**Litter bin emptying robot**

**Who needs it and why**
- We empty litter bins in parks and on promenades, and we build our own field equipment.
- A worker now unlocks and empties hundreds of bins a week by hand. The robot drives from bin to bin, empties each one, compacts the litter and puts it out at the depot. An attendant walks with it.

**The bins (fixed)**
- 35 litres, up to 10 kg, hung on a post.
- Floor flap 350 wide x 250 mm deep, 0.85 m above ground; it is hinged at the back, 120 mm in front of the post, and drops open.
- 9 mm triangular lock on the front, 1.0 to 1.2 m above ground; quarter turn, up to 4 N·m.
- The flap must be left shut.

**Targets**
- Room for 100 litres of loose litter, up to 30 kg on board.
- Compacting force of at least 2.5 kN.
- Unloads without hands in the litter.
- 3 km/h; ramps of 10 %; steps of 30 mm; all wheels stay on paving that is 20 mm uneven across the track.
- Turns round on a path 2.4 m wide.
- Stowed: 1.7 m long, 1.2 m wide, 1.6 m high.
- Mass 150 kg.
- 48 V, to suit our chargers; three hours per charge.

**Surroundings**
- Outdoors in rain, spray and grit; no jet washing.
- Among the public: a person who comes near from any side must stop it. Emergency stop to ISO 13850.

**Making it**
- Two a year.
- A premium product: reliable work counts for more than price, but special parts need a reason.
- Our trade is sheet metal and machining. There is no money for moulds or press tools, and our printer takes nothing longer than 300 mm.

# The design

**Catching litter under a hanging flap**

The flap hangs down to 850 − 250 = 600 mm. A container above 400 mm wheels has its top at 740 mm, so the bin can't drop straight into it. A basket in front catches the litter and tips it over.

Its mouth is 468 x 378 mm, which leaves about 60 mm all round the flap, and the front rim fits between flap and post. The bag holds nearly twice the bin's 35 litres, so litter isn't at the brim when it swings. The swing is 170° about a 20 mm shaft.

As the basket starts to rise, two buffers on its front rim push the flap shut while the robot creeps back. The robot must be clear of the bin before the full swing.

**Pressing across the robot**

| Option | Result at the brief's limits |
|---|---|
| Press along the robot | 393 (arm and controls) + 1,020 (press) + 521 (basket) = 1.93 m; limit 1.7 |
| Press across, one spindle behind the piston | 842 mm chamber + 746 mm stroke = 1.59 m; limit 1.2 |
| Press across, a screw along each wall | 1.09 m wide: chosen |

The screws lie in tunnels with a brush-sealed slot underneath. The chamber holds 586 x 315 x 753 mm = 139 litres, less about 20 for the tunnels.

A 1.27 N·m motor drives both Tr20x4 screws through 3:1 and 4:1. That is 2π x 15.2 N·m / 4 mm = 24 kN before losses. I count on less than an eighth, 2.8 kN; the current limit allows 5.6 kN. The screws hold without a brake.

Roller guides take the tilting. A hard piece flat on the floor, 163 mm below the screws, gives 5.6 kN x 0.163 / 2 = 456 N·m per block, of 460; one at the roof's edge gives 426. That leaves no margin, so the limit must come down to 4 kN, which gives 326 N·m on the floor.

The left side is a top-hung door with a motor bolt at its foot. A 12 x 70 mm spine carries the force between hinges and bolt: 530 N·m / 9,800 mm³ = 54 MPa, against about 190 for the sheet and about 90 beside the welds. That is for a hard piece at mid-height at the peak force; a spread load gives half. At 50 mm deep it would be 530 N·m / 5,000 mm³ = 106 MPa, and a hard piece could bend the spine beside a weld. At the hinge rib the spine narrows to 30 mm. There the same piece gives 129 N·m / 1,800 mm³ = 72 MPa, and one just under the rib gives 226 N·m. That would be 126 MPa in the spine alone; with 100 mm of the door's sheet it is 226 N·m / 3,440 mm³ = 66 MPa. Each door gets a proof pressing, with a hard block at that height too.

**Reaching over the basket**

A key slide at the front would stand in the basket's swing, which has a radius of about 690 mm. A six-axis arm behind the container reaches over instead. Its key tip reaches 1,030 mm from the shoulder; a lock above the basket needs up to about 940.

The key is sprung by 12 mm and has an 18 mm funnel, so it finds the lock despite some sag. A wrist camera guides it.

The upper arm would be 499 mm long, too long for the printer. Two halves are bonded on a 40 x 20 mm aluminium tube, which carries the load at 23 N·m / 2,220 mm³ = 10 MPa.

**Turning on a narrow path**

| Option | Result |
|---|---|
| Steered front wheels, 30° lock | turning circle about 3.8 m; limit 2.4 |
| Two driven wheels and 200 mm castors | a 30 mm step needs a push of 1.0 times the castor's load, against 0.6 for a 400 mm wheel |
| Four driven wheels, skid steering | circle 2.0 m: chosen |

Skid steering needs all four wheels on the ground, so the front axle rocks 2.5° each way on a hollow pivot: 559 mm x tan 2.5° = 24 mm.

**Torque and force, axis by axis**

Wheel loads are for 173 kg plus 30 kg of litter, with two thirds on the front axle. Arm figures use estimated link masses.

| Axis | Worst need | Available |
|---|---|---|
| Wheel | ramp 13 N·m; step 660 N x 0.2 x 0.53 = 70; turning on the spot 80 at friction 0.8 | 30 rated (1.4 N·m x 25, less losses), 85 peak |
| Basket | 10 kg at 0.47 m + about 4.5 kg at 0.38 m = 63 N·m | 75 rated, 125 peak |
| Press | 2.5 kN | 2.8 rated, 5.6 peak |
| Door, open | 4.6 kg at 0.18 m = 8 N·m | 500 N x 31 mm = 15 N·m |
| Arm 1 | 2 N·m on a ramp | 21 rated, 54 peak |
| Arm 2 | 19 N·m at the lock, 23 stretched out, only briefly | 21 rated, 54 peak |
| Arm 3 | 8 N·m | 21 rated, 54 peak |
| Arms 4 to 6 | 4 N·m at the key | 5 rated, 11 peak |

The hub's double-row bearing sees 133 N·m from wheel load and side force. Over about 30 mm between its contact lines that is 4.4 kN, of roughly 14 static. At the basket's peak, a 6 mm pin taking everything alone is sheared at 6.25 kN / 28 mm² = 221 MPa, so the pins are hardened.

**Pieces for two robots a year**

| Family | Material | Process, and what it asks |
|---|---|---|
| Chassis, tub, door, control box | 5052-H32 sheet | laser and brake; flat blanks, welded |
| Ribs, basket frame, rails | 6061-T6 tube, 6063-T6 profile | sawn; straight lengths and mitres |
| Piston carriages, bearing blocks, motor bracket | 6061-T6 | milled from plate, few set-ups |
| Drive housings, joint rings | 6061-T6 | turned; seats concentric |
| Hubs, pivot | C45 | turned, zinc plated |
| Rim halves | DC01, 2 mm | spun, welded in pairs |
| Arm shells, tool hub | PA12 | powder printed; machined aluminium ends take the arm joints' screws |
| Bag | coated fabric | cut flat, sewn round the rim |

Motors, reducers, screw jacks, guides, scanners, battery and actuators are bought. The arm's joints are built from frameless motors and strain wave sets, so that wires can pass through their centres.

**Power, cables and stopping**

A 48 V, 20 Ah pack holds 960 Wh, which allows 320 W on average for three hours. It slides out sideways as a drawer.

Cables to the front axle pass through the pivot's 30 mm bore. Arm power and data go through slip rings. The camera's cable hangs outside and limits the endless axes to about half a turn either way.

Two scanners at opposite corners look all round, except where the bin or the bale is. They stop wheels, press and basket, cut door and bolt, and leave the arm holding its pose. The stop button drops both contactors.

Platform boxes shed spray and drain; they aren't sealed.

**Assembly and service**

Weldments come first, with wheel drives and arm actuators tested on the bench. Then come the front axle, the wheel drives, the two interface rails and the tub. Jacks, shaft and press motor go on as one unit, followed by basket, piston, roof and door. The control box and arm come last. Each wheel drive comes out from outside as a cartridge.

**Check against the brief**

| Target | Verdict |
|---|---|
| Lock height and torque | met: within reach from 1.0 to 1.2 m; 5 N·m |
| 35 litres, 10 kg | met: nearly 70 litres, 63 of 75 N·m; fine litter may spill, to be tested |
| Flap left shut | to be tested on a bin; the key must turn the lock back while the buffers hold the flap, a move that isn't in the model yet |
| 100 litres, 30 kg | met: just under 120 litres; the wheel loads include 30 kg |
| 2.5 kN | 2.8 by calculation; losses to be measured |
| Hands-free unloading | to be tested; the piston stops about 7 mm short of the door |
| 3 km/h, ramp, step | met by calculation: 3.6 km/h; ramp 13 of 30 N·m, step 70 of 85 |
| 20 mm uneven paving | met: 24 mm, the last part against rubber |
| 2.4 m path | circle 2.0 m; grip to be tested, since turning comes close to peak torque: 80 of 85 N·m, before the changes below add mass. Stronger wheel drives have to be worked out |
| 1.7 x 1.2 x 1.6 m | met: 1.51 x 1.09 x 1.37 |
| 150 kg | missed: about 173 estimated, and more with the changes below; I see no cheap way to lose 23 kg, so can you accept it? |
| 48 V | met |
| Three hours | to be tested; first the average draw has to be worked out against 320 W, since driving can take 17 A x 48 V = 816 W |
| Rain | to be tested |
| Stops for people; ISO 13850 | missed: the arm sinks after the stop button, and only the scanners guard the hopper, with a gap at bin and bale; the rest is to be proved |
| Cost | not costed |

Weak spots that must change:
- The arm has no brakes and sinks slowly after the stop button. Arms 2 to 5 need spring-applied brakes; the joints' length and mass, and with them arm 2's torque, have to be worked out again.
- The open hopper is guarded only by the scanners. It needs a powered lid with a safety switch, and the press may run only while that is shut; room for it beside basket and arm has to be worked out.

Also open:
- One uncrushable piece on the floor beside a wall may load a guide block to about 550 N·m and mark its races. With the limit at 4 kN it is 550 x 4 / 5.6 = 393 N·m.
- The basket may pass 140° only with the arm swung clear. The control has to block it until the arm's encoders show that.
- A person in the place of the bin or the bale isn't seen by the scanners. A guard for that gap has to be worked out.

The model that follows still has the open hopper, the arm without brakes and the 5.6 kN limit. I won't release the robot for work among people until all these points are put right.

design.py (build123d, millimetres) builds the pieces and their assembly, and ends with product, the parts list, where each made piece names the folder of its shop programs. Its other words: bodies: what moves as one, the first standing still; joins: how the copies of a body hold; joints: a tree, each at 0 in the pose drawn; stops: copies that meet at the end of a range; loops: pins that close a linkage; couples: gears, screws, belts and cables; rolls: how it runs on the floor; springs: their two ends; cables: drawn only; order: each copy with the way it comes from, and how far; show: about six seconds of the product at work; along: threaded on before the wire is fixed; slings: cloth or cord fast to two bodies; bends: pressed aside as the other moves; yearly: how many are made in a year; spec: the ratings, loads, sizes and flows of such a product; drives: what moves each axis; tools: tool points with their payload. Part 1 of 6:

FILE: design.py
"""Litter bin emptying robot: four-wheel platform, interface frame, container with press, tipping basket and six-axis arm with key tool."""

import math
from collections import defaultdict
from functools import cache
from types import SimpleNamespace

from build123d import *


# ---- Wheels: x is forward, -y the right side
WHEEL_X, AXLE_Z = 322, 200
TYRE_D, TYRE_W = 400, 164
BEAD_D, RIM_FLANGE_D, RIM_DEPTH, RIM_T = 202, 226, 70, 2  # 8 inch rim
BEAD_GRIP = 4.2  # the bead before it is stretched onto the rim
WELL_D, RIM_BORE = 164, 50.4
WHEEL_PCD, WHEEL_BOLTS = 90, 4
RIM_LINE = [(RIM_BORE / 2, RIM_T), (WELL_D / 2 - RIM_T, RIM_T), (WELL_D / 2 - RIM_T, 40), (BEAD_D / 2 - RIM_T, 48), (BEAD_D / 2 - RIM_T, RIM_DEPTH - 2), (RIM_FLANGE_D / 2, RIM_DEPTH + 2)]
RIM_BEND, VALVE_D, VALVE_Z, TREAD_GROOVES = 4, 11.3, 23, (-42, -14, 14, 42)

# ---- Wheel drive, z outward from the side plate
HUB_FACE = 107.5
HUB_FLANGE_D, HUB_FLANGE_T, HUB_PCD = 150, 12, 134
REDUCER_D, REDUCER_L, REDUCER_PCD, REDUCER_FLOOR_T, WHEEL_RATIO = 90, 40, 80, 6, 25
HUB_BEARING, HUB_BEARING_Z = (25, 52, 20.6), 58
HUB_SEAL, HUB_SEAL_Z = (32, 52, 7), 84
HUB_KEY, HUB_KEY_Z, HUB_END_D = (6, 25), 30, 18
CASE_FLANGE_D, CASE_PCD, CASE_L, CASE_SPIGOT, SHIELD_T = 118, 108, 49, (96, 2), 5
REDUCER_SEAT = REDUCER_D + 0.03  # housing, motor case and shield are all centred on the ring gear's outside
WHEEL_MOTOR = SimpleNamespace(od=85, stack=13, ends=7, gap_d=62, gap=0.6, bore=51, rim=2, slots=18, poles=20)
WHEEL_STACK_Z, WHEEL_ROTOR_BEARING, WHEEL_ROTOR_BEARING_Z, SHIELD_BEARING_Z = -27, (10, 26, 8), -45, -10
BRAKE_D, BRAKE_L, BRAKE_PCD, BRAKE_FLANGE_T, BRAKE_DISC_T, BRAKE_HUB_L, BRAKE_HUB_FLATS = 76, 37, 66, 5, 5.5, 14, 16
SHIELD_FLOAT = 0.5  # the rotor's front bearing slides in its seat, and stands so far off the shield's lip
SUN_L, ROTOR_FLAT = 12, 4.5  # sun and brake hub sit on flats, so far from the axis
CASE_LEAD_Z = WHEEL_STACK_Z - 5

# ---- Platform: its boxes keep off spray and drain, but are not sealed
BOX_Y, SIDE_T, WALL_T, PAN_T = 170, 8, 12, 3
BOX_IN = BOX_Y - SIDE_T
CHASSIS_REAR, CHASSIS_FRONT, CHASSIS_TOP, CHASSIS_LID_T = -412, 222, 372, 6
BELLY_Z, WAIST_Z, PAN_INSET, DRAIN = 115, 160, 4, (100, 7)
WAIST_X = (-232, -170)
PAN_Z, WAIST_PAN_Z = BELLY_Z + PAN_INSET, WAIST_Z + PAN_INSET
AXLE_BOX_REAR, AXLE_BOX_FRONT, AXLE_BOX_TOP, AXLE_LID_T = 234, 412, 326, 6
CHASSIS_LID_X, AXLE_LID_X = (-390, -290, -130, 110, 195), (262, 385)
PIVOT_Z, PIVOT_BEARING, PIVOT_BEARING_Z = 255, (45, 75, 16), (-30, -62)
PIVOT_PCD, PIVOT_HOUSING_PCD, PIVOT_HOUSING_D, PIVOT_BORE = 90, 106, 90, 30
ROCK, BUFFER_H, STOP_D, STOP_X = 2.5, 40, 25, 280  # a rubber buffer meets the rail first, then a solid post, with the tyre still 5 under the tub
BATTERY, BATTERY_Z = (200, 300, 140), 177
BATTERY_SCREWS = [(x, z) for x in (-70, 70) for z in (-45, 45)]
HATCH, HATCH_SCREWS, HANDLE_FOOT_T = (228, 164), [(x, z) for x in (-108, 108) for z in (-55, 55)], 8
RUNNER_X = 70
UNIT_PITCH = 60  # the two fixing screws of each cased electronic unit
TRUNK_X, TRUNK_SLOT = -347, (84, 36)  # where the trunk cables rise from the chassis to the control box
BATTERY_SOCKET = (-70, 30)
WHEEL_SOCKETS = [(x, y) for y in (-56, 56) for x in (0, 25)] + [(-36, y) for y in (-14, 0, 14, -28, 28)]

# ---- Interface frame: 40 x 40 profile with 8 mm slots
RAIL, RAIL_Y, RAIL_X, RAIL_LIP = 40, 140, (-480, 430), 4.3
RAIL_Z = CHASSIS_TOP + CHASSIS_LID_T
FLOOR_Z = RAIL_Z + RAIL
RAIL_FOOT_X, DECK_SCREW_X = (-340, 150), (-420, -290)
DECK_X, DECK_Y, DECK_T = (-480, -160), 200, 6
DECK_Z = FLOOR_Z + DECK_T
DECK_WINDOWS = (((-455, -315), (40, 110)), ((-455, -315), (-110, -40)), ((-270, -185), (0, 110)))  # between the rails
DECK_ARM_Y, DECK_ARM_X = -150, -425  # where the arm for the rear scanner leaves the deck's rear and right edge

# ---- Scanners: at opposite corners and outside the tyres, so that each sees along one end and one flank
SCANNER_W, SCANNER_PITCH, SCANNER_LEAD_DROP = 60, 40, 22
REAR_SCANNER, FRONT_SCANNER = (-520, -400, FLOOR_Z), (545, 425, 194)  # the faces that they hang from; the beam lies 64 lower, in front 34 under the bag
SCANNER_BRACKET_X, SCANNER_BRACKET_T, SCANNER_BRACKET_BEND = (355, 425, 500), 6, 9  # its rear end and its two bends
SCANNER_BRACKET_AT, SCANNER_BRACKET_PITCH = 385, 36

# ---- Container, from the middle of the floor's underside at the drive wall
TUB_ORIGIN = (140, -367, FLOOR_Z)
TUB_HALF, TUB_H, TUB_L, TUB_T = 297, 319, 842, 4
TUB_IN = TUB_HALF - TUB_T
SLOPE, SLOPE_L = 30, 60
SLOPE_Z, SLOPE_X = TUB_H - SLOPE_L * math.cos(math.radians(SLOPE)), TUB_HALF - SLOPE_L * math.sin(math.radians(SLOPE))
TUB_LIPS = (-262, 239)
TUB_FOOT_X = (-220, 220)
TUB_DRAINS, TUB_DRAIN_D = [(x, 20) for x in (-200, -140, -80)], 16  # let rain and grit out from behind the piston, between the wheels
DRIVE_WALL_T, CHEEK_T, TOP_T = 8, 8, 3
OPENING_X, OPENING_Y = (-121, 244), (72, 517)
ROOF_Y, SHEAR_BAR, SHEAR_BAR_X = OPENING_Y[1], (24, 6), (-140, OPENING_X[1])  # the roof begins at the opening, with a bar on its edge
LIP_SCREW_X, TOP_SCREW_Y, ROOF_SCREW_Y = (-272, 252), (30, 270, 500), (530, 627)
TOP_EDGE_SCREW_X = (-230, -60, 130, 235)
WALL_SCREW_Z = (38, 83)
SILL, SILL_X, SILL_Z, SILL_SCREW_X = 20, (-370, 296), 10, (-150, 20, 190)
RIB, RIB_T, ROOF_RIB_Y, RIB_X = (40, 30), 2.5, (562, 692, 822), (-285, 266)
TIE_SCREW_Y, TIE_VENT = (730, 784), 4  # a tie at each end of the hinge rib takes its twist to the middle rib and the tub's lips
WALL_RIB, WALL_RIB_Z, WALL_RIB_SCREW_Z = (40, 25), (8, 260), (40, 228)

# ---- Press
SCREW_X, SCREW_Z, SCREW_D, SCREW_LEAD = 250, 167, 20, 4  # Tr20x4
JACK, JACK_Z, JACK_RATIO, WORM_RISE, LINE_D = (100, 80, 110), 10, 4, 32, 14
JACK_BOLTS = [(x, z) for x in (-30, 30) for z in (-32, 50)]
LINE_Y, LINE_Z = -DRIVE_WALL_T - JACK[1] / 2, SCREW_Z + WORM_RISE
BEVEL_X, BEVEL, BEVEL_RATIO, BEVEL_NECK = -40, 90, 3, 112
BEVEL_BOLTS = [(x, z) for x in (-32, 32) for z in (-32, 32)]
PRESS_MOTOR, PRESS_MOTOR_L, PRESS_MOTOR_PITCH = 76, 135, 63
LINE_COUPLING, COUPLING_X, LINK_SHAFT_X = (36, 56), (-135, 52, 138), (54, 136)
STRUT, STRUT_SCREW_Z = (30, 16), (50, 125)
JACK_SIDE_PCD = 52
HOOD_T = 2
HOOD_LINE = [(TUB_IN, 262), (TUB_IN, 242), (210, 194), (210, 75), (240, 75)]  # makes a tunnel round screw and guide rail
BRUSH_Y, BRUSH_X, BRUSH_Z, BRISTLE_T = 80, (232, 266), (52, 69, 76), 1.5  # shuts the slot in the tunnel's floor
BRUSH_SCREW_Y, BRUSH_SCREW_Z, BRUSH_LEG_T, BRUSH_HOLE = range(141, 800, 160), 60, 4, 4.8  # ISO 273 coarse, since the bought holder comes tapped
GUIDE_RAIL, GUIDE_RAIL_Z, GUIDE_SCREW_Y = (20, 21), 114, range(35, 840, 60)
RUNNING_BLOCK, RUNNING_STEEL_L, RUNNING_HOLES = (44, 86, 34), 57.5, (32, 36)  # across, along, and high over the wall
RUNNING_PLAY = 0.1  # a side, between the block and the flanks of its seat
CARRIAGE_Y, CARRIAGE_T, CARRIAGE_R = 52, 48, 8.5
CARRIAGE_POST, CARRIAGE_BLADE, CARRIAGE_HEAD, CARRIAGE_Z = (182, 202), (245, 262), (220, 280), (40, 69, 143, 194, 250)
CARRIAGE_SCREW_Z, FLAG_Y = (70, 170, 236), 14
# The piston is clamped to the front carriage; on the rear one it floats 1.5 each way on shoulder screws, since the tub's walls are as folded
CARRIAGE_HOLE, CLAMP_WASHER, FLOAT_SHOULDER, FLOAT_WASHER = 11, (6.4, 17, 3), (8, 50), (8.4, 20, 1.5)
PISTON_Y, PISTON_T, WIPER_T, WIPER_GAP, STROKE = CARRIAGE_Y + CARRIAGE_T / 2, 8, 5, 1.5, 746
PISTON_RIB, PISTON_RIBS = (40, 8), ((28, 540), (263, 460))  # section; height and length
# A folded back closes the ribs to a box, which passes a one-sided load on to the far guide
PISTON_BACK, PISTON_BACK_T, PISTON_BACK_BEND, PISTON_WINDOW_D, PISTON_WINDOW_PITCH = (350, 35), 3, 4, 130, 164
RIB_ACCESS_D = 12  # two holes in the lower rib drain the box, and pass the cover's screws and their driver
# A roll-up cover rides on the upper rib and lays its band over the room behind the piston
COVER_X, COVER_CASE, COVER_Z, COVER_SCREW_X = (-140, 237), 50, PISTON_RIBS[1][0] + PISTON_RIB[1] / 2, (-110, 160)
BAND_T, BAND_Z, BAND_BAR, BAND_SCREW_X = 0.4, COVER_Z + COVER_CASE - 1, (6, 12), (-110, 48, 206)
WIPER_SCREWS = [(x, z) for x in (-150, 0, 150) for z in (60, 240)]
NUT_D, NUT_FLANGE, NUT_PCD, NUT_L, FELT_T = 32, (55, 13), 44, 50, 10
END_BLOCK, END_BLOCK_PITCH, END_BUSH = (26, 20, 40), 24, (12, 16, 20)
END_BLOCK_Y = PISTON_Y + STROKE
PROXIMITY, SWITCH_GAP = (50, 14), 3  # thread and plug
HOME_SWITCH, CABLE_CLAMP = (132, 294), (189, 292)
END_SWITCH = (CARRIAGE_Y - FLAG_Y + STROKE + 2, SCREW_Z)  # in the tunnel, where it sees a screw's head on the carriage and no litter

# ---- Door
DOOR_Y, DOOR_T = TUB_L + 0.5, 4
DOOR_NOTCH = (266, 215)  # clears the basket's motor
DOOR_RIB_Z = (40, 170, TUB_H + TOP_T + RIB[1] - RIB[0] / 2)
RIB_TOP = TUB_H + TOP_T + RIB[1]
HINGE_X, HINGE_L, HINGE_KNUCKLE, HINGE_HOLES = (-228, -76, 76, 228), 75, 12, (25, 20)
HINGE_Y, HINGE_Z = TUB_L + 2.5, RIB_TOP + HINGE_KNUCKLE / 2
LEVER_X, LEVER_L, LEVER_LEAN, LEVER_T = -174, 92, 17, 8
ANCHOR_Y, ANCHOR_H, ANCHOR_T, ANCHOR_TAIL, EYE_W = 445, 54, 5, 20, 20
ACTUATOR_TRAVEL, ACTUATOR_SPARE = 120, 5  # the door opens 89 degrees; stroke is left over at each end, so that the tub's edge sets where it shuts
ACTUATOR_STROKE = ACTUATOR_TRAVEL + 2 * ACTUATOR_SPARE
SPINE_T, SPINE_DEPTH, SPINE_X = 12, 70, sum(RIB_X) / 2  # the spine carries the pressing force from the ribs to the hinges and the bolt
KEEL_T, KEEL_GAP, KEEL_Y, KEEL_H, KEEL_NOTCH = 8, 2, (535, 838), (12, 42), (737, 773, 14)  # the bolt goes through a keel on each side of the spine's eye
KEEL_X = (SPINE_X - SPINE_T / 2 - KEEL_GAP - KEEL_T, SPINE_X + SPINE_T / 2 + KEEL_GAP)
BOLT_AT, BOLT_D, BOLT_THROW, BOLT_TAPER, BOLT_PLAY = (KEEL_X[0], 812, -21), 16, 40, (16, 8), 2  # the taper draws the door in from 5 mm
BOLT_CASE, BOLT_SCREWS = (190, 40), [(x, y) for x in (-175, -25) for y in (-14, 14)]
BOLT_EYE_R, DOOR_SWITCH_Y = 19, 794  # the switch sees the spine's eye while the door is shut

# ---- Basket, from the middle of the rim's upper rear edge
BASKET_Y, BASKET_DROOP, BASKET_RANGE = -65, 8, 170
BASKET_L, BASKET_W, TUBE, TUBE_T = 430, 520, 25, 2
POST_H, BOW_H, BOW_ANGLE = 335, 465, 30
REAR_BAR_Z, FRONT_BAR_AT = -62, 0.3
SHAFT_AT, SHAFT_D = (-81, 29), 20
SHAFT_RISE, SHAFT_SHIFT = 42, 5  # from the middle of the sloping face
ARM_Y, ARM_T, ARM_HUB, ARM_HEEL = 238, 12, 26, ((-58, -24), (-26, -190))
BLOCK_Y, BLOCK_T, BLOCK_R, BLOCK_FOOT, BLOCK_PITCH = 252, 22, 30, 22, 24
SHAFT_BEARING, SHAFT_Y = (20, 42, 12), (-278, 345)
BASKET_COUPLING, BASKET_COUPLING_Y, COUPLING_KEY_Y = (42, 75), 310, (328, 367)  # a key in each shaft
REST_Z, REST_FOOT, REST_T, REST_SCREW_PITCH, REST_BUFFER, REST_SQUEEZE = 30, 40, 20, 22, (25, 15), 0.3  # the rear posts lie on two buffers while the robot drives
BRACKET_Y, BRACKET_T, BRACKET_R, GEAR_PCD, GEAR_PILOT = 400, 15, 36, 52, 40
LEG_Z, LEG_R, LEG_GAP, LEG_FILLET = 175, 9, 2, 10  # the bracket's leg takes the gearmotor's torque to a wall rib
BASKET_RATIO, GEAR_L, BASKET_MOTOR, BASKET_MOTOR_L = 169, 140, 60, 105
CLOTH, HEM = 1, 20
SIDE_SLEEVE, END_SLEEVE, FRONT_SLEEVE_Y = 310, 140, 125
LIP, LIP_Y, LIP_PITCH = (155, 50, 45), 100, 80
REAR_SLEEVE, ARM_PIN_ANGLE = 124, 50
FILL_PITCH = 50
BAG_Y, BAG_TOP, BAG_FLOOR, CLOTH_BEND = BASKET_W / 2 - TUBE - CLOTH, -2, -485, 2
BAG_LINE = [(26, BAG_TOP), (26, -55), (85, -180), (60, -425), (94, BAG_FLOOR), (375, BAG_FLOOR), (378, -335), (404, -165), (404, BAG_TOP)]  # rear, floor and front
BAG_WAIST = [(BAG_Y, 0), (BAG_Y, -195), (150, -275), (BAG_Y, -436), (BAG_Y, BAG_FLOOR - 5)]  # the left side falls in
PLEAT_TOP, PLEATS = 120, ((95, (212, 250, 298), 50), (335, (326, 344, 366), 20))  # on the right side: where a pleat's folds aim, where they meet the floor, and its depth there
BAG_BOARD_T, BAG_BOARD_INSET = 1.5, 5  # keeps the loaded bag's floor flat
TIE_W, TIE_X = 20, (112, 312)  # the bag is tied to the bows' feet, so that it stays in when the basket tips
CABLE_TIE, CABLE_TIE_Z = (4.8, 1.3), (-92, -152)

# ---- Control box, from the middle of its floor's underside
CONTROL_ORIGIN = (-370, -50, 498)
CONTROL, CONTROL_T, CONTROL_FLOOR_T, LID_RIM = (200, 560, 202), 2, 3, 18
POSTS = [(x, y) for x in (-80, 80) for y in (-130, 230)]
LID_SCREW_X, LID_SCREW_Y = -65, (-200, 200)
LID_PLAY, LID_HOLE = 1, 8  # a side; the screws seat on the walls, and the gasket lifts the lid's holes against their heads
GASKET, GASKET_GAP = (10, 6), 4  # the foam is squeezed by a third
GLANDS = [(x, y) for y in (-CONTROL_ORIGIN[1], -250) for x in (-45, 0, 45)]
CAMERA_GROMMET, SONAR_GROMMET = (70, 232), 19
CAMERA_HOLE, DOME_HOLE = 20, 16  # a moulded USB-A plug and the antenna's coaxial plug pass
COMPUTER_AT, BOARD_AT, DIN_RAIL_AT, INERTIAL_AT = (0, 205), (0, 108), (0, -62), (0, 8)
SERVO_DRIVES_AT = [(0, -150), (0, -200)]
BOARD, BOARD_HOLES, STANDOFF_H = (130, 66), (120, 56), 10
BOARD_PLUGS = {"supply": (-46, -25), "actuator": (-30, -25), "bolt": (-14, -25), "home": (8, -27), "end": (22, -27), "fill": (36, -27), "right sonar": (-44, 27), "left sonar": (-28, 27),
               "first rear sonar": (-12, 27), "second rear sonar": (4, 27), "door": (22, 27), "bolt switches": (38, 27), "USB": (58, 0), "guard": (-59, 0), "position": (-30, 12)}
COMPUTER, COMPUTER_SOCKETS = (140, 110, 55), [(11 * k - 60.5, -45) for k in range(12)]
SERVO_DRIVE, SERVO_SOCKETS = (140, 36, 100), [(20 * k - 60, 0) for k in range(7)]
CONVERTERS, CONVERTER_SECTION, CONVERTER_Z, CONVERTER_SOCKETS = {"Converter 24 V": (55, 130), "Converter 12 V": (157, 70)}, (90, 30), 107, (-20, 0, 20)  # place along the front wall, and length
WHEEL_CONTROLLER, INERTIAL, SOCKET_H = (100, 140, 35), (76, 36, 22), 5
STOP_AT, DOME_AT, AERIALS_AT = (-30, 5), (25, -215), [(-80, -45), (-62, -20), (82, 258)]
MAIN_SWITCH_Z, CHARGE_SOCKET_X, RESET_X, LID_SCREW_Z, REAR_SONAR_Z = 130, -55, 50, 189, 100
SONAR_PITCH, SONAR_TURN, SONAR_RISE = 20, 45, 48
SONAR_Z, LEFT_SONAR_AT, REAR_SONAR_Y = 22, (757, 150), 200

# ---- Arm
ARM_AT, PEDESTAL_H, PEDESTAL_D, PEDESTAL_PLATE, PEDESTAL_PITCH = (-212, -104), 216, 70, (96, 8), 76
BASE_H, SHOULDER_L, UPPER_ARM_L, FOREARM_L, WRIST_L = 156.75, 118.75, 410, 207.3, 103.8
SHOULDER_OFFSET, FOREARM_OFFSET, WRIST_OFFSET = 22, 31.8, 20  # from a link's axis to the seam of its cross joint
POSE = (-96, -4.5, 161, 89, 82, 107)
BASE_PLUG_Z, BASE_FLANGE_T, BASE_BORE = 60, 10, 62
SHOULDER_RANGE, ELBOW_RANGE, WRIST_RANGE = 133, 161, 115
SHELL, SHOULDER_WALL, FOREARM_WALL, RING_Z = 2.5, 5.5, 4.5, (-10, 12)
SLIDE_FIT, BOND, COLLAR_T, RING_SPIGOT = 0.02, 0.1, 2.6, (2, 24)  # aluminium rings and collars are bonded in the shells and take the screws
SKIRT_GAP, SEAL_CORD, SEAL_SQUEEZE, SEAL_Z, SEAL_GROOVE_W = 0.4, 1.5, 0.25, -8, 2  # a greased O-ring shuts the mouth of each ring's skirt
SPLICE, SPLICE_T, SPLICE_SEATS = (40, 20), 2, ((47, 95), (178, UPPER_ARM_L / 2))  # an aluminium tube carries the upper arm
SPLICE_BOND = 0.2  # of epoxy a side, for a stock tube in a printed socket
# link sections: z along the link, half width, inner side, widest line and outer side in y, fullness of the inner and outer side
SHOULDER_ROWS = [(10.3, 42, -42, 0, 42, 2, 2), (34, 41.5, -41.5, 0, 41.5, 2, 2), (54, 39, -29, 2, 41, 2.2, 2.1), (74, 39, -9.5, 4, 42, 3.2, 2.3), (98, 42.5, -9.5, 4, 44, 4, 2.6), (SHOULDER_L, 44.5, -9.5, 4, 44, 4, 2.6)]
UPPER_ARM_ROWS = [(0, 44.5, 10.5, 20, 36, 4, 2.6), (20, 42.5, 10.5, 20.5, 37, 4, 2.6), (50, 35, 10.5, 22, 40, 3.2, 2.5), (110, 29, 8, 25, 44, 2.4, 2.3), (170, 27, 6, 25, 44, 2.2, 2.2), (UPPER_ARM_L / 2, 27, 6, 25, 44, 2.2, 2.2)]
FOREARM_ROWS = [(0, 44.5, 12.5, 26, 66, 4, 2.6), (20, 42.5, 12.5, 27, 65.5, 4, 2.6), (50, 35, 12, 29, 63, 3.2, 2.4), (100, 28, 6, 31, 58, 2.2, 2.1), (145, 30.5, 1.3, 31.8, 62.3, 2, 2), (FOREARM_L - 12.3, 34, -2.2, 31.8, 65.8, 2, 2)]
WRIST_ROWS = [(10.3, 34, -34, 0, 34, 2, 2), (28, 33.5, -33.5, 0, 33.5, 2, 2), (48, 29, -22, 2, 34, 2.2, 2.1), (66, 28, -7.5, 4, 38, 3.2, 2.3), (88, 34, -7.5, 4, 43, 4, 2.6), (WRIST_L, 36, -7.5, 4, 43, 4, 2.6)]
HAND_ROWS = [(0, 36, 10.5, 19, 33, 4, 2.6), (16, 34, 10.5, 19, 33, 4, 2.6), (38, 27, 10.5, 19, 33, 3, 2.4), (56, 23, -10, 10, 28, 2.2, 2.2), (76, 17, -22, -4, 8, 2, 2)]
HAND_BELL = [(0, 39), (12, 40.5), (22, 46.5), (28, 56), (32.5, 73), (34, WRIST_L - 12.3)]

# ---- Arm actuators, z from the seam toward the motor
LARGE = SimpleNamespace(name="Large", d=74, ratio=120, spline=(60, 6.5), spline_pcd=54, screw=3, screws=6, pitch_d=43.18, cup=21.4, boss=27.2, boss_bore=10, boss_pcd=19, boss_screw=5, hub=(18.8, 4.6), set_screw=(3, 4),
                        bearing=(50, 66, 8), nose_bore=45, rotor_bearing=(10, 19, 5), pilot=60, lead_r=20, motor=SimpleNamespace(od=50, stack=8, ends=4, gap_d=35, gap=0.6, bore=26, rim=1.6, slots=18, poles=20))
SMALL = SimpleNamespace(name="Small", d=58, ratio=100, spline=(40, 5), spline_pcd=35, screw=2.5, screws=6, pitch_d=27.94, cup=17.2, boss=17.8, boss_bore=7, boss_pcd=12, boss_screw=3, hub=(14, 3.6), set_screw=(2, 3),
                        bearing=(40, 52, 7), nose_bore=30, rotor_bearing=(8, 16, 5), pilot=44, lead_r=16.5, motor=SimpleNamespace(od=40, stack=8, ends=3.6, gap_d=25.5, gap=0.4, bore=17, rim=1.5, slots=12, poles=14))
SPLINE_Z, HOUSING_H, OUTPUT_BEARING_TOP, OUTPUT_BACK = 8, 20, -2.5, -19.5
CAN_FLANGE_T, PILOT_L, STACK_Z, CAN_CEILING, ROTOR_BEARING_Z, MAGNET_Z, CAN_TOP, LEAD_ANGLE = 3, 2, 22, 35, 37, 43.6, 47, -35
BOARD_FACE, OUTPUT_ENCODER_Z, SLIP_RING_D, SLIP_RING_Z, SLIP_RING_EAR_T = CAN_TOP + 1.6, 49.6, 22, (52.2, 58.5), 1.5
HOUSING_SCREW_Z, OUTPUT_SCREW_Z = 4.5, -14.5
DRIVE_BOARD_D, DRIVE_BOARD_PITCH, DRIVE_SOCKET = 44, 38, (15, 4)
STEM_D, STEM_BORE, SHAFT_BORE = 5, 4.2, 5.5  # two supply cores of 1.9 and two data cores of 1 go through the stem

# ---- Key tool, z from the last seam toward the key
TOOL_HUB_R, TOOL_HUB_L, GUIDE_D, GUIDE_Z, GUIDE_FLOOR, GUIDE_PCD = 39, 72, 36, (66, 135), 12, 24
KEY_D, KEY_Z, KEY_TRAVEL, KEY_PIN_Z, KEY_SPRING_FREE = 22, (108, 205), 12, 127, 42
LOCK_TRIANGLE = 9  # socket for a 9 mm triangular lock
CAMERA, CAMERA_AT, CAMERA_PITCH = (90, 25, 25), (58, 40), 45

# ---- Stock and small holes
TUBE_CORNER, POST_D, PEDESTAL_WALL, SILL_T, LIP_T = 2, 20, 3, 3, 2
EDGE_BREAK = 0.3  # on the cut edges of the plates that a hand meets
PIN_HOLE, EYE_HOLE, GROMMET_HOLE, LEAD_HOLE, CLINCH_HOLE = 5.98, 6.1, 8, 4.3, 5.4
RIVET_NUT, RIVET_HEAD_D = {4: (6, 10, CLOTH), 5: (7, 12, 0)}, 9  # thread: hole, length, and height of the head
SEAT_GRIP, WASHER_T = 0.008, 1.6  # a ball bearing's seat is that much tight

# ---- Standard screws: diameter: pitch, cap head, key
METRIC = {2: (0.4, 3.8, 1.5), 2.5: (0.45, 4.5, 2), 3: (0.5, 5.5, 2.5), 4: (0.7, 7, 3), 5: (0.8, 8.5, 4), 6: (1, 10, 5), 8: (1.25, 13, 6), 10: (1.5, 16, 8)}
CLEAR = {2: 2.4, 2.5: 2.9, 3: 3.4, 4: 4.5, 5: 5.5, 6: 6.6, 8: 9, 10: 11}


# ======== Sketches and features that many pieces share

UP, DOWN = (Align.CENTER, Align.CENTER, Align.MIN), (Align.CENTER, Align.CENTER, Align.MAX)
FACE_X, FACE_MINUS_X, FACE_Y, FACE_MINUS_Y, FACE_DOWN = Rot(0, 90, 0), Rot(0, -90, 0), Rot(-90, 0, 0), Rot(90, 0, 0), Rot(180, 0, 0)
SLOPE_FACE = Location(Plane(((TUB_HALF + SLOPE_X) / 2, 0, (SLOPE_Z + TUB_H) / 2), x_dir=(math.sin(math.radians(SLOPE)), 0, -math.cos(math.radians(SLOPE))),
                            z_dir=(math.cos(math.radians(SLOPE)), 0, math.sin(math.radians(SLOPE))))) * Pos(-SHAFT_SHIFT, BASKET_Y - TUB_ORIGIN[1], 0)
BLOCK_PLACES_Y = (-BLOCK_Y - BLOCK_T / 2, BLOCK_Y + BLOCK_T / 2, BRACKET_Y + BRACKET_T / 2)
LEVER_PIN = (HINGE_Y + LEVER_L * math.sin(math.radians(LEVER_LEAN)), HINGE_Z + LEVER_L * math.cos(math.radians(LEVER_LEAN)))
ANCHOR_PIN = (ANCHOR_Y, TUB_H + TOP_T + ANCHOR_H)
ACTUATOR_L = math.dist(ANCHOR_PIN, LEVER_PIN)
SHAFT = Pos((Pos(TUB_ORIGIN) * SLOPE_FACE * Pos(0, 0, SHAFT_RISE)).position) * Rot(0, BASKET_DROOP, 0)
BASKET = SHAFT * Pos(-SHAFT_AT[0], 0, -SHAFT_AT[1])


def circle_of(pcd, count, start=0):
    """Points on a pitch circle."""
    return [(pcd / 2 * math.cos(a), pcd / 2 * math.sin(a)) for a in (math.radians(start + k * 360 / count) for k in range(count))]


def on_level(points, z):
    return [Pos(x, y, z) for x, y in points]


def from_below(points, z):
    return [Pos(x, y, z) * FACE_DOWN for x, y in points]


def square_of(pitch):
    return [(x * pitch / 2, y * pitch / 2) for x in (-1, 1) for y in (-1, 1)]


def pair_at(centre, pitch):
    return [(centre[0] + side * pitch / 2, centre[1]) for side in (-1, 1)]


def radial(radius, z):
    """Four places round the z axis that face outward."""
    return [Rot(0, 0, 45 + k * 90) * Pos(radius, 0, z) * FACE_X for k in range(4)]


def outline(points, plane=Plane.XY, radius=0):
    with BuildSketch(plane) as sketch:
        with BuildLine():
            Polyline(*points, close=True)
        make_face()
        if radius:
            fillet(sketch.vertices(), radius)
    return sketch.sketch


def oblong(x, y, radius=0):
    return outline([(x[0], y[0]), (x[1], y[0]), (x[1], y[1]), (x[0], y[1])], radius=radius)


def half_section(*points):
    """Radius and height of a turned piece."""
    return outline(points, Plane.XZ)


def beside(line, gap, closed=False):
    """The corners of a line, moved to its left."""
    points = [Vector(p) for p in line]
    ways = [(b - a).normalized() for a, b in zip(points, points[1:] + points[:closed])]
    lefts = [Vector(-w.Y, w.X) for w in ways]
    pairs = zip(lefts[-1:] + lefts[:-1], lefts) if closed else zip(lefts[:1] + lefts, lefts + lefts[-1:])
    return [p + (a + b) * (gap / (1 + a.dot(b))) for p, (a, b) in zip(points, pairs)]


def folded(line, thickness, radius, plane=Plane.XZ):
    """Section of a sheet that lies left of a line and is bent at each corner, with that inside radius."""
    near, far = [Vector(p) for p in line], beside(line, thickness)
    with BuildSketch(plane) as sketch:
        with BuildLine():
            Polyline(*near, *far[::-1], close=True)
        make_face()
        for k in range(1, len(near) - 1):
            left_turn = (near[k] - near[k - 1]).cross(near[k + 1] - near[k]).Z > 0
            for corner, outer in ((near[k], left_turn), (far[k], not left_turn)):
                fillet(sketch.vertices().sort_by_distance(corner)[0], radius + thickness * outer)
    return sketch.sketch


def eye_on(foot, centre, radius):
    """An outline from the first of the foot's points round an eye to the last."""
    centre = Vector(centre)

    def touch(point, side):
        ray = Vector(point) - centre
        return centre + ray.normalized().rotate(Axis.Z, side * math.degrees(math.acos(radius / ray.length))) * radius

    start, end = touch(foot[-1], 1), touch(foot[0], -1)
    with BuildSketch() as sketch:
        with BuildLine():
            Polyline(end, *foot, start)
            TangentArc(start, end, tangent=start - Vector(foot[-1]))
        make_face()
    return sketch.sketch


@cache
def hole_shape(d, depth, kind):
    pitch = METRIC[d][0]
    core, sunk = (d - pitch) / 2, 1.12 * d
    sides = {"blind": [(0, 0), (d / 2, 0), (d / 2, -depth), (core, -depth), (core, -depth - 3 * pitch), (0, -depth - 3 * pitch - 0.6 * core)],
             "sunk": [(0, 0.5), (sunk + 0.5, 0.5), (CLEAR[d] / 2, CLEAR[d] / 2 - sunk), (CLEAR[d] / 2, -depth), (0, -depth)]}
    with BuildPart() as hole:
        revolve(half_section(*sides[kind]), Axis.Z)
    return hole.part


def drill(places, d, depth):
    """A plain or tapped hole from each place down its z axis."""
    with Locations(*places):
        Cylinder(d / 2, depth, align=DOWN, mode=Mode.SUBTRACT)


def tap_blind(places, d, depth):
    with Locations(*places):
        add(hole_shape(d, depth, "blind"), mode=Mode.SUBTRACT)


def countersink(places, d, depth):
    with Locations(*places):
        add(hole_shape(d, depth, "sunk"), mode=Mode.SUBTRACT)


def disc(d, z0, z1, mode=Mode.ADD, at=Location()):
    with Locations(at * Pos(0, 0, z0)):
        Cylinder(d / 2, z1 - z0, align=UP, mode=mode)


def block(x, y, z, mode=Mode.ADD):
    with Locations((x[0], y[0], z[0])):
        Box(x[1] - x[0], y[1] - y[0], z[1] - z[0], align=Align.MIN, mode=mode)


def tube_section(size, wall):
    with BuildSketch(Plane.YZ) as sketch:
        RectangleRounded(*size, TUBE_CORNER)
        Rectangle(size[0] - 2 * wall, size[1] - 2 * wall, mode=Mode.SUBTRACT)
    return sketch.sketch


def motor_section(size):
    """The square of a servo motor, with its corners off."""
    with BuildSketch() as sketch:
        Rectangle(size, size)
        chamfer(sketch.vertices(), size / 7)
    return sketch.sketch


def link_section(z, half, inner, widest, outer, full_in, full_out):
    points = []
    for k in range(24):
        c, s = math.cos(k * math.pi / 12), math.sin(k * math.pi / 12)
        depth, full = (outer - widest, full_out) if s > 0 else (widest - inner, full_in)
        reach = (abs(c) ** full + abs(s) ** full) ** (-1 / full)
        points.append(Vector(half * reach * c, widest + depth * reach * s, z))
    return Wire([Edge.make_spline(points[6:] + points[:6], periodic=True, parameters=list(range(25)))])


def crown(row, way):
    """Rows that close a link in a round head about its cross joint."""
    z, radius, inner, widest, outer, full_in, full_out = row
    rows = []
    for angle in (15, 30, 45, 58, 70, 78, 84):
        rise = math.sin(math.radians(angle))
        rows.append((z + way * radius * rise, radius * math.cos(math.radians(angle)), widest - (widest - inner) * (1 - rise ** full_in) ** (1 / full_in), widest,
                     widest + (outer - widest) * (1 - rise ** full_out) ** (1 / full_out), full_in + (2 - full_in) * rise ** 2, full_out + (2 - full_out) * rise ** 2))
    return rows


def evenly(rows, count=26):
    """Rows at even steps, on curves through the given ones that never overshoot them."""
    steps = [math.hypot(b[0] - a[0], max(abs(v - u) for u, v in zip(a[1:5], b[1:5]))) for a, b in zip(rows, rows[1:])]
    rates = [[(v - u) / h for u, v in zip(a, b)] for a, b, h in zip(rows, rows[1:], steps)]
    slopes = [rates[0], *([2 * p * q / (p + q) if p * q > 0 else 0 for p, q in zip(a, b)] for a, b in zip(rates, rates[1:])), rates[-1]]
    out = []
    for i in range(count):
        s, k = i * sum(steps) / (count - 1), 0
        while k < len(steps) - 1 and s > steps[k]:
            s, k = s - steps[k], k + 1
        t, h = s / steps[k], steps[k]
        out.append([(1 + 2 * t) * (1 - t) ** 2 * a + t * (1 - t) ** 2 * h * p + t * t * (3 - 2 * t) * b + t * t * (t - 1) * h * q for a, b, p, q in zip(rows[k], rows[k + 1], slopes[k], slopes[k + 1])])
    return out


def link_body(rows, head, wall=0):
    """A smooth link through its rows, with a round head at the first (-1) or last (1); with a wall, the room inside."""
    def inward(k, i):
        a, b = rows[max(k - 1, 0)], rows[min(k + 1, len(rows) - 1)]
        return wall * math.hypot(1, (b[i] - a[i]) / (b[0] - a[0]))

    rows = [(r[0], r[1] - inward(k, 1), r[2] + inward(k, 2), r[3], r[4] - inward(k, 4), *r[5:]) for k, r in enumerate(rows)]
    rows = rows + crown(rows[-1], 1) if head > 0 else crown(rows[0], -1)[::-1] + rows
    return Solid.make_loft([link_section(*r) for r in evenly(rows)])



CROSS_HOUSING, CROSS_OUTPUT = FACE_Y, FACE_MINUS_Y * Rot(0, 0, 180)
BASE_SEAT = Pos(0, 0, BASE_H) * FACE_DOWN
SHOULDER_SEAT = Pos(0, -SHOULDER_OFFSET, SHOULDER_L) * CROSS_HOUSING
ELBOW_SEAT = CROSS_HOUSING * Rot(0, 0, 180)
FOREARM_SEAT = Pos(0, FOREARM_OFFSET, FOREARM_L) * FACE_DOWN
WRIST_SEAT = Pos(0, -WRIST_OFFSET, WRIST_L) * CROSS_HOUSING
HAND_SEAT = Pos(0, -WRIST_OFFSET, WRIST_L) * FACE_DOWN
SEAM_GAP, COLLAR_Z = 0.3, (OUTPUT_BACK - 2.5, -0.25)
HOUSING_SOCKET, OUTPUT_SOCKET = (RING_Z[1], 27), (COLLAR_Z[0] - 2, RING_Z[0] - SEAM_GAP)


def collar_r(size):
    return size.d / 2 + COLLAR_T


def ring_r(size):
    return size.d / 2 + 5


def skirt_r(size):
    return collar_r(size) + SKIRT_GAP


def seal_bore(size):
    return round(2 * (skirt_r(size) - SEAL_CORD))


def housing_screws(size, radius=None):
    return radial(radius or ring_r(size), HOUSING_SCREW_Z)


def output_screws(size, radius=None):
    return radial(radius or collar_r(size), OUTPUT_SCREW_Z)


def keep_wall(size, seat, socket, grow=3.6):
    """Leaves a link solid round a socket."""
    disc(2 * (collar_r(size) + grow), socket[0] - 1, socket[1], Mode.SUBTRACT, seat)


def housing_socket(size, seat):
    """The neck and the bore for a joint ring's spigot."""
    bore, floor, neck = size.d / 2 + RING_SPIGOT[0] + BOND, RING_SPIGOT[1] + 0.2, HOUSING_SOCKET[0]
    disc(2 * ring_r(size) - 0.6, neck, HOUSING_H, at=seat)
    revolve(seat * half_section((0, 0), (bore + 0.5, 0), (bore + 0.5, neck), (bore, neck + 0.5), (bore, floor), (size.d / 2 - 0.75, floor), (size.d / 2 - 0.75, HOUSING_SOCKET[1]), (0, HOUSING_SOCKET[1])), Axis(seat), mode=Mode.SUBTRACT)


def output_socket(size, seat):
    """The neck and the bore for an output collar, with a way to each of its screws."""
    bore, floor, neck = collar_r(size) + BOND, COLLAR_Z[0], OUTPUT_SOCKET[1]
    disc(2 * ring_r(size) - 0.6, OUTPUT_BACK + 3, neck, at=seat)
    revolve(seat * half_section((0, 0), (bore + 0.5, 0), (bore + 0.5, neck), (bore, neck - 0.5), (bore, floor), (size.d / 2 - 5, floor), (size.d / 2 - 5, OUTPUT_SOCKET[0] - 1), (0, OUTPUT_SOCKET[0] - 1)), Axis(seat), mode=Mode.SUBTRACT)
    drill([seat * p for p in output_screws(size, collar_r(size) + 20)], 7, 20.25)


BASE_PLUG_SEAT = Pos(0, -ring_r(LARGE), BASE_PLUG_Z) * FACE_MINUS_Y


@cache
def make_arm_base():
    r, plate = ring_r(LARGE), PEDESTAL_PLATE
    with BuildPart() as base:
        extrude(oblong((-plate[0] / 2, plate[0] / 2), (-plate[0] / 2, plate[0] / 2), 10), BASE_FLANGE_T)
        disc(2 * r, 0, BASE_H - RING_Z[1])
        disc(BASE_BORE, 0, BASE_H - HOUSING_SOCKET[1], Mode.SUBTRACT)
        disc(24, -7, 0, at=BASE_PLUG_SEAT)
        disc(22, -15, -7, Mode.SUBTRACT, BASE_PLUG_SEAT)
        drill([BASE_PLUG_SEAT], 12.4, 7)
        housing_socket(LARGE, BASE_SEAT)
        drill(on_level(square_of(PEDESTAL_PITCH), BASE_FLANGE_T), CLEAR[6], BASE_FLANGE_T)
    return base.part


@cache
def make_base_plug():
    with BuildPart() as plug:
        disc(12, -13, 0)
        disc(16, 0, 26)
        disc(14, 0, 36, at=Pos(0, 0, 17) * FACE_Y)
    return plug.part


@cache
def make_shoulder_shell():
    with BuildPart() as shell:
        add(link_body(SHOULDER_ROWS, 1))
        with BuildPart(mode=Mode.SUBTRACT):
            add(link_body(SHOULDER_ROWS, 1, SHOULDER_WALL))
            keep_wall(LARGE, FACE_DOWN, OUTPUT_SOCKET)
            keep_wall(LARGE, SHOULDER_SEAT, HOUSING_SOCKET)
        output_socket(LARGE, FACE_DOWN)
        housing_socket(LARGE, SHOULDER_SEAT)
    return shell.part


def splice_section(z, more, corner):
    with BuildSketch(Plane.XY.offset(z)) as sketch:
        with Locations((0, UPPER_ARM_ROWS[-1][3])):
            RectangleRounded(SPLICE[0] + 2 * more, SPLICE[1] + 2 * more, corner)
    return sketch.sketch


@cache
def make_upper_arm_half():
    """The link is longer than the printer, so two like halves are bonded on a tube that runs from head to head."""
    (start, first), (second, middle) = SPLICE_SEATS
    with BuildPart() as shell:
        add(link_body(UPPER_ARM_ROWS, -1))
        with BuildPart(mode=Mode.SUBTRACT):
            add(link_body(UPPER_ARM_ROWS, -1, SHELL))
            keep_wall(LARGE, CROSS_OUTPUT, OUTPUT_SOCKET)
            disc(200, start - 12, first, Mode.SUBTRACT)
            disc(200, second, middle + 1, Mode.SUBTRACT)
        extrude(splice_section(middle, SPLICE_BOND, TUBE_CORNER), start - 0.3 - middle, mode=Mode.SUBTRACT)
        extrude(splice_section(start, -SPLICE_T - 1, 1), -18, mode=Mode.SUBTRACT)
        output_socket(LARGE, CROSS_OUTPUT)
    return shell.part


@cache
def make_upper_arm_splice():
    with BuildPart() as splice:
        extrude(tube_section(SPLICE[::-1], SPLICE_T), UPPER_ARM_L / 2 - SPLICE_SEATS[0][0], both=True)
    return splice.part


@cache
def make_forearm_shell():
    with BuildPart() as shell:
        add(link_body(FOREARM_ROWS, -1))
        with BuildPart(mode=Mode.SUBTRACT):
            add(link_body(FOREARM_ROWS, -1, FOREARM_WALL))
            keep_wall(LARGE, ELBOW_SEAT, HOUSING_SOCKET)
            keep_wall(SMALL, FOREARM_SEAT, HOUSING_SOCKET)
        housing_socket(LARGE, ELBOW_SEAT)
        housing_socket(SMALL, FOREARM_SEAT)
    return shell.part


@cache
def make_wrist_shell():
    with BuildPart() as shell:
        add(link_body(WRIST_ROWS, 1))
        with BuildPart(mode=Mode.SUBTRACT):
            add(link_body(WRIST_ROWS, 1, SHELL))
            keep_wall(SMALL, FACE_DOWN, OUTPUT_SOCKET)
            keep_wall(SMALL, WRIST_SEAT, HOUSING_SOCKET)
        output_socket(SMALL, FACE_DOWN)
        housing_socket(SMALL, WRIST_SEAT)
    return shell.part


def hand_bell(wall=0):
    """The round end of the last link, which holds the sixth actuator."""
    rim = [(r - wall * (r > 0), z + wall * (r < 25)) for r, z in HAND_BELL]
    with BuildPart() as bell:
        with BuildSketch(Plane.XZ.offset(WRIST_OFFSET)):
            with BuildLine():
                Spline(*rim, tangents=((1, 0), (0, 1)))
                Polyline(rim[-1], (0, rim[-1][1]), rim[0])
            make_face()
        revolve(axis=Axis(HAND_SEAT))
    return bell.part


@cache
def make_hand_shell():
    with BuildPart() as shell:
        add(link_body(HAND_ROWS, -1))
        add(hand_bell())
        with BuildPart(mode=Mode.SUBTRACT):
            add(link_body(HAND_ROWS, -1, SHELL))
            add(hand_bell(SHELL))
            keep_wall(SMALL, CROSS_OUTPUT, OUTPUT_SOCKET)
            keep_wall(SMALL, HAND_SEAT, (HOUSING_SOCKET[0], HOUSING_SOCKET[1] + 2), 12)
        output_socket(SMALL, CROSS_OUTPUT)
        housing_socket(SMALL, HAND_SEAT)
        disc(SMALL.d - 1.5, HOUSING_SOCKET[1], HOUSING_SOCKET[1] + 2, Mode.SUBTRACT, HAND_SEAT)
    return shell.part


def joint_ring(size):
    """Holds an actuator's motor half in its link; its skirt covers the seam and runs on the seal in the next link's collar."""
    r, bore, skirt, spigot, (low, high), top = ring_r(size), size.d / 2 + SLIDE_FIT, skirt_r(size), size.d / 2 + RING_SPIGOT[0], RING_Z, RING_SPIGOT[1]
    with BuildPart() as ring:
        revolve(half_section((skirt + 0.5, low), (r - 0.5, low), (r, low + 0.5), (r, high - 0.3), (r - 0.3, high), (spigot, high), (spigot, top - 0.4), (spigot - 0.4, top), (bore - 0.9, top), (bore - 0.9, HOUSING_H),
                             (bore, HOUSING_H), (bore, 0.75), (bore + 0.5, 0.25), (skirt, 0.25), (skirt, low + 0.9)), Axis.Z)
        countersink(housing_screws(size), 3, 6)
    return ring.part


def output_collar(size):
    """Holds an actuator's output in the next link."""
    r, bore, (low, high) = collar_r(size), size.d / 2 + SLIDE_FIT, COLLAR_Z
    floor, near, far = skirt_r(size) - SEAL_CORD + SEAL_SQUEEZE, SEAL_Z - SEAL_GROOVE_W / 2, SEAL_Z + SEAL_GROOVE_W / 2
    with BuildPart() as collar:
        revolve(half_section((bore - 3, low), (r - 0.4, low), (r, low + 0.4), (r, near), (floor, near), (floor, far), (r, far), (r, high - 0.3), (r - 0.3, high), (bore + 0.5, high), (bore, high - 0.5),
                             (bore, OUTPUT_BACK), (bore - 3, OUTPUT_BACK)), Axis.Z)
        countersink(output_screws(size), 3, 4)
    return collar.part


# ======== Arm actuators

def cup_floor(size):
    return SPLINE_Z - size.cup


def boss_t(size):
    return round(0.084 * size.pitch_d, 1)


def output_bearing_z(size):
    return OUTPUT_BEARING_TOP - size.bearing[2]


def can_screws(size):
    return circle_of(size.d - 8, 3)


def actuator_housing(size):
    r, nose, seat, low = size.d / 2, (size.bearing[0] + SEAT_GRIP) / 2, size.spline[0] / 2, output_bearing_z(size)
    bore, pilot = size.nose_bore / 2, size.pilot / 2
    step = [(pilot, HOUSING_H - PILOT_L - 0.2), (seat, HOUSING_H - PILOT_L - 0.2)] if pilot > seat else []
    with BuildPart() as housing:
        revolve(half_section((bore, low - 2.3), (nose - 0.3, low - 2.3), (nose, low - 2), (nose, low - 1.1), (nose - 0.8, low - 1.1), (nose - 0.8, low), (nose, low), (nose, OUTPUT_BEARING_TOP),
                             (nose + 1.5, OUTPUT_BEARING_TOP), (nose + 1.5, 0), (r - 0.4, 0), (r, 0.4), (r, HOUSING_H - 0.4), (r - 0.4, HOUSING_H), (pilot + 0.3, HOUSING_H), (pilot, HOUSING_H - 0.3),
                             *step, (seat, SPLINE_Z), (bore, SPLINE_Z)), Axis.Z)
        tap_blind(on_level(circle_of(size.spline_pcd, size.screws), SPLINE_Z), size.screw, 4.8 if size is LARGE else 5.2)
        tap_blind(on_level(can_screws(size), HOUSING_H), 3, 6)
        tap_blind(housing_screws(size, r), 3, 7.9)
    return housing.part


def output_sleeve(size):
    r, seat = size.d / 2, (size.bearing[1] - SEAT_GRIP) / 2
    with BuildPart() as sleeve:
        revolve(half_section((seat + 0.4, OUTPUT_BACK), (r - 0.4, OUTPUT_BACK), (r, OUTPUT_BACK + 0.4), (r, -0.9), (r - 0.4, -0.5), (seat - 1.5, -0.5), (seat - 1.5, OUTPUT_BEARING_TOP),
                             (seat, OUTPUT_BEARING_TOP), (seat, OUTPUT_BACK + 0.4)), Axis.Z)
        drill(output_screws(size, r), 3, r - seat + 1)
    return sleeve.part

def plate_spigot(size):
    """Diameter and top of the spigot that centres the flexspline."""
    return size.boss_bore - 0.02, cup_floor(size) + boss_t(size) - 0.5


def output_plate(size):
    """Bonded in the sleeve and locked by the tips of its screws; the rim backs the bearing, the boss carries the flexspline."""
    r, top, rim, hole, (spigot, nose) = size.bearing[1] / 2 - 0.03, output_bearing_z(size), size.bearing[0] / 2 + 2.5, STEM_D / 2 + 0.05, plate_spigot(size)
    with BuildPart() as plate:
        revolve(half_section((hole, OUTPUT_BACK), (r - 0.4, OUTPUT_BACK), (r, OUTPUT_BACK + 0.4), (r, top - 0.4), (r - 0.4, top), (r - 1.8, top), (r - 1.8, top - 0.6), (rim, top - 0.6),
                             (rim, OUTPUT_BACK + 2.5), (size.boss / 2, OUTPUT_BACK + 2.5), (size.boss / 2, cup_floor(size)), (spigot / 2, cup_floor(size)), (spigot / 2, nose), (hole, nose)), Axis.Z)
        drill(on_level(circle_of(size.boss_pcd, size.screws), cup_floor(size)), size.boss_screw, cup_floor(size) - OUTPUT_BACK)
        drill(output_screws(size, r), CLEAR[3], r - rim + 1)
    return plate.part


def lead_way(size):
    return Rot(0, 0, LEAD_ANGLE) * Pos(size.lead_r, 0, 0)


def ring_grooves(size):
    """Diameters of the grooves for the rings that hold the rotor's bearing: on the shaft, and in the can."""
    return size.rotor_bearing[0] - 0.4, size.rotor_bearing[1] + (1 if size is LARGE else 0.8)


def motor_can(size):
    m, pilot, flange, seat = size.motor, size.pilot / 2 - 0.01, size.d / 2 - 1, (size.rotor_bearing[1] - SEAT_GRIP) / 2
    stator, r, back, top = m.od / 2 + 0.025, m.od / 2 + 2, STACK_Z + m.stack, HOUSING_H + CAN_FLANGE_T
    lip, mouth, groove, land = ROTOR_BEARING_Z + size.rotor_bearing[2], HOUSING_H - PILOT_L, ring_grooves(size)[1] / 2, ROTOR_BEARING_Z - 1.1
    with BuildPart() as can:
        revolve(half_section((stator + 0.3, mouth), (pilot - 0.3, mouth), (pilot, mouth + 0.3), (pilot, HOUSING_H), (flange, HOUSING_H), (flange, top), (r, top), (r, CAN_TOP - 0.4), (r - 0.4, CAN_TOP), (13, CAN_TOP), (13, lip + 1),
                             (seat - 1, lip + 1), (seat - 1, lip), (seat, lip), (seat, ROTOR_BEARING_Z), (groove, ROTOR_BEARING_Z), (groove, land), (seat, land), (seat, CAN_CEILING),
                             (stator - 1.2, CAN_CEILING), (stator - 1.2, back), (stator, back), (stator, mouth + 0.3)), Axis.Z)
        drill(on_level(can_screws(size), top), CLEAR[3], CAN_FLANGE_T)
        drill([lead_way(size) * Pos(0, 0, CAN_TOP)], LEAD_HOLE, CAN_TOP - CAN_CEILING)
        tap_blind(on_level(pair_at((0, 0), DRIVE_BOARD_PITCH), CAN_TOP), 2.5, 6)
    return can.part


def rotor_shaft(size):
    r, seat, hub_top, top = (size.rotor_bearing[0] + SEAT_GRIP) / 2, size.motor.bore / 2 - 0.015, SPLINE_Z + size.spline[1] + size.hub[1], MAGNET_Z + 2.5
    low, high, end, bore = STACK_Z - 2, STACK_Z + size.motor.stack + 2, size.rotor_bearing[0] / 2 - 0.015, SHAFT_BORE / 2
    groove, lip = ring_grooves(size)[0] / 2, ROTOR_BEARING_Z + size.rotor_bearing[2]
    with BuildPart() as shaft:
        revolve(half_section((bore, SPLINE_Z), (end - 0.3, SPLINE_Z), (end, SPLINE_Z + 0.3), (end, hub_top), (r + 2, hub_top), (r + 2, low), (seat - 0.3, low), (seat, low + 0.3), (seat, high), (seat + 1, high),
                             (seat + 1, high + 1.5), (r + 0.8, high + 1.5), (r + 0.8, ROTOR_BEARING_Z), (r, ROTOR_BEARING_Z), (r, lip), (groove, lip), (groove, lip + 1.1), (r, lip + 1.1), (r, top - 0.3), (r - 0.3, top),
                             (bore, top)), Axis.Z)
    return shaft.part


def circular_spline(size):
    with BuildPart() as spline:
        disc(size.spline[0], 0, size.spline[1])
        disc(1.002 * size.pitch_d, 0, size.spline[1], Mode.SUBTRACT)
        drill(on_level(circle_of(size.spline_pcd, 6), size.spline[1]), CLEAR[size.screw], size.spline[1])
    return spline.part


def flexspline(size):
    r, t, low, boss = 0.4965 * size.pitch_d, 0.012 * size.pitch_d, -size.cup, size.boss / 2
    with BuildPart() as cup:
        revolve(half_section((size.boss_bore / 2, low), (boss, low), (boss, low + t / 2), (r - 4 * t, low + t / 2), (r - t / 2, low + 4 * t), (r - t / 2, -t), (r, 0), (r, size.spline[1]), (r - 1.5 * t, size.spline[1]),
                             (r - 1.5 * t, low + 4.5 * t), (r - 4.5 * t, low + 1.5 * t), (boss, low + 1.5 * t), (boss, low + boss_t(size)), (size.boss_bore / 2, low + boss_t(size))), Axis.Z)
        drill(on_level(circle_of(size.boss_pcd, 6), low + boss_t(size)), CLEAR[size.boss_screw], boss_t(size))
    return cup.part


def wave_generator(size):
    top = size.spline[1] + size.hub[1]
    with BuildPart() as plug:
        disc(0.95 * size.pitch_d, 0, size.spline[1] - 0.3)
        disc(size.hub[0], 0, top)
        disc(size.rotor_bearing[0], 0, top, Mode.SUBTRACT)
        drill([Pos(size.hub[0] / 2, 0, top - size.hub[1] / 2) * FACE_X], size.set_screw[0], size.hub[0] / 2)
    return plug.part


def stator_stack(motor):
    with BuildPart() as stack:
        disc(motor.od, 0, motor.stack)
        disc(motor.gap_d, 0, motor.stack, Mode.SUBTRACT)
        with PolarLocations(motor.gap_d / 2, motor.slots):
            Box(2.4, 1.2, motor.stack, align=UP, mode=Mode.SUBTRACT)
    return stack.part


def stator_windings(motor):
    outer, inner, edge = motor.od / 2 - motor.rim, motor.gap_d / 2 + 1.3, motor.ends * 0.3
    with BuildPart() as windings:
        for z, way in ((0, -1), (motor.stack, 1)):
            end = z + way * motor.ends
            revolve(half_section((inner, z), (outer, z), (outer, end - way * edge), (outer - edge, end), (inner + edge, end), (inner, end - way * edge)), Axis.Z)
    return windings.part


def magnet_rotor(motor):
    with BuildPart() as rotor:
        disc(motor.gap_d - 2 * motor.gap, -2, motor.stack + 2)
        disc(motor.bore, -2, motor.stack + 2, Mode.SUBTRACT)
    return rotor.part


@cache
def make_drive_board():
    """Reads the motor's magnet below it and the output's encoder above; the motor's lead comes up through the notch to a socket beside it."""
    with BuildPart() as board:
        disc(DRIVE_BOARD_D, 0, 1.6)
        for y in (-DRIVE_SOCKET[0], DRIVE_SOCKET[0]):
            block((-6, 6), (y - 3, y + 3), (1.6, DRIVE_SOCKET[1]))
        with Locations(Rot(0, 0, LEAD_ANGLE)):
            with Locations((14, 0, 0)):
                Box(DRIVE_BOARD_D / 2, 5, 1.6, align=(Align.MIN, Align.CENTER, Align.MIN), mode=Mode.SUBTRACT)
            with Locations((17.5, -3.7, 1.6)):
                Box(6, 2.4, DRIVE_SOCKET[1] - 1.6, align=UP)
        disc(STEM_D + 1, 0, 1.6, Mode.SUBTRACT)
        drill(on_level(pair_at((0, 0), DRIVE_BOARD_PITCH), 1.6), CLEAR[2.5], 1.6)
    return board.part


@cache
def make_slip_ring_case():
    with BuildPart() as case:
        disc(SLIP_RING_D, BOARD_FACE, SLIP_RING_Z[1])
        with BuildSketch(Plane.XY.offset(BOARD_FACE)):
            SlotCenterToCenter(DRIVE_BOARD_PITCH, 5.5)
        extrude(amount=SLIP_RING_EAR_T)
        disc(SLIP_RING_D - 3.9, BOARD_FACE, SLIP_RING_Z[1] - 1.5, Mode.SUBTRACT)
        drill(on_level(pair_at((0, 0), DRIVE_BOARD_PITCH), BOARD_FACE + SLIP_RING_EAR_T), CLEAR[2.5], SLIP_RING_EAR_T)
    return case.part


@cache
def make_slip_ring_rotor():
    with BuildPart() as rotor:
        disc(SLIP_RING_D - 4, SLIP_RING_Z[0], SLIP_RING_Z[1] - 1.6)
        disc(STEM_D, OUTPUT_BACK, SLIP_RING_Z[0])
        disc(STEM_BORE, OUTPUT_BACK, SLIP_RING_Z[0], Mode.SUBTRACT)
    return rotor.part


# ======== Key tool

CAMERA_SEAT = Pos(0, CAMERA_AT[0], CAMERA_AT[1])
GUIDE_SEAT_T = 6


@cache
def make_tool_hub():
    r, start, floor = TOOL_HUB_R, -RING_Z[0] + 0.3, GUIDE_Z[0] - GUIDE_SEAT_T
    with BuildPart() as hub:
        with BuildSketch(Plane.XZ):
            with BuildLine():
                Polyline((0, start), (r - 2, start), (r, start + 2), (r, 26), (r - 1.5, 27), (r - 1.5, 30))
                Spline((r - 1.5, 30), (r - 5, 54), (GUIDE_D / 2 + 4, TOOL_HUB_L), tangents=((0, 1), (-1, 0.6)))
                Polyline((GUIDE_D / 2 + 4, TOOL_HUB_L), (0, TOOL_HUB_L), (0, start))
            make_face()
        revolve(axis=Axis.Z)
        block((-12, 12), (r - 6, CAMERA_AT[0] + 9), (CAMERA_AT[1] - 12, CAMERA_AT[1]))
        block((-30, 30), (CAMERA_AT[0] - 9, CAMERA_AT[0] + 9), (CAMERA_AT[1] - 5, CAMERA_AT[1]))
        revolve(half_section((0, -OUTPUT_SOCKET[0]), (32, -OUTPUT_SOCKET[0]), (31, 48), (24, floor), (0, floor)), Axis.Z, mode=Mode.SUBTRACT)
        disc(GUIDE_D + 0.3, GUIDE_Z[0], TOOL_HUB_L, Mode.SUBTRACT)
        drill(on_level(circle_of(GUIDE_PCD, 3), GUIDE_Z[0]), CLEAR[4], GUIDE_SEAT_T)
        drill([CAMERA_SEAT * Pos(x, y) for x, y in pair_at((0, 0), CAMERA_PITCH)], CLEAR[3], 5)
        output_socket(SMALL, FACE_DOWN)
    return hub.part
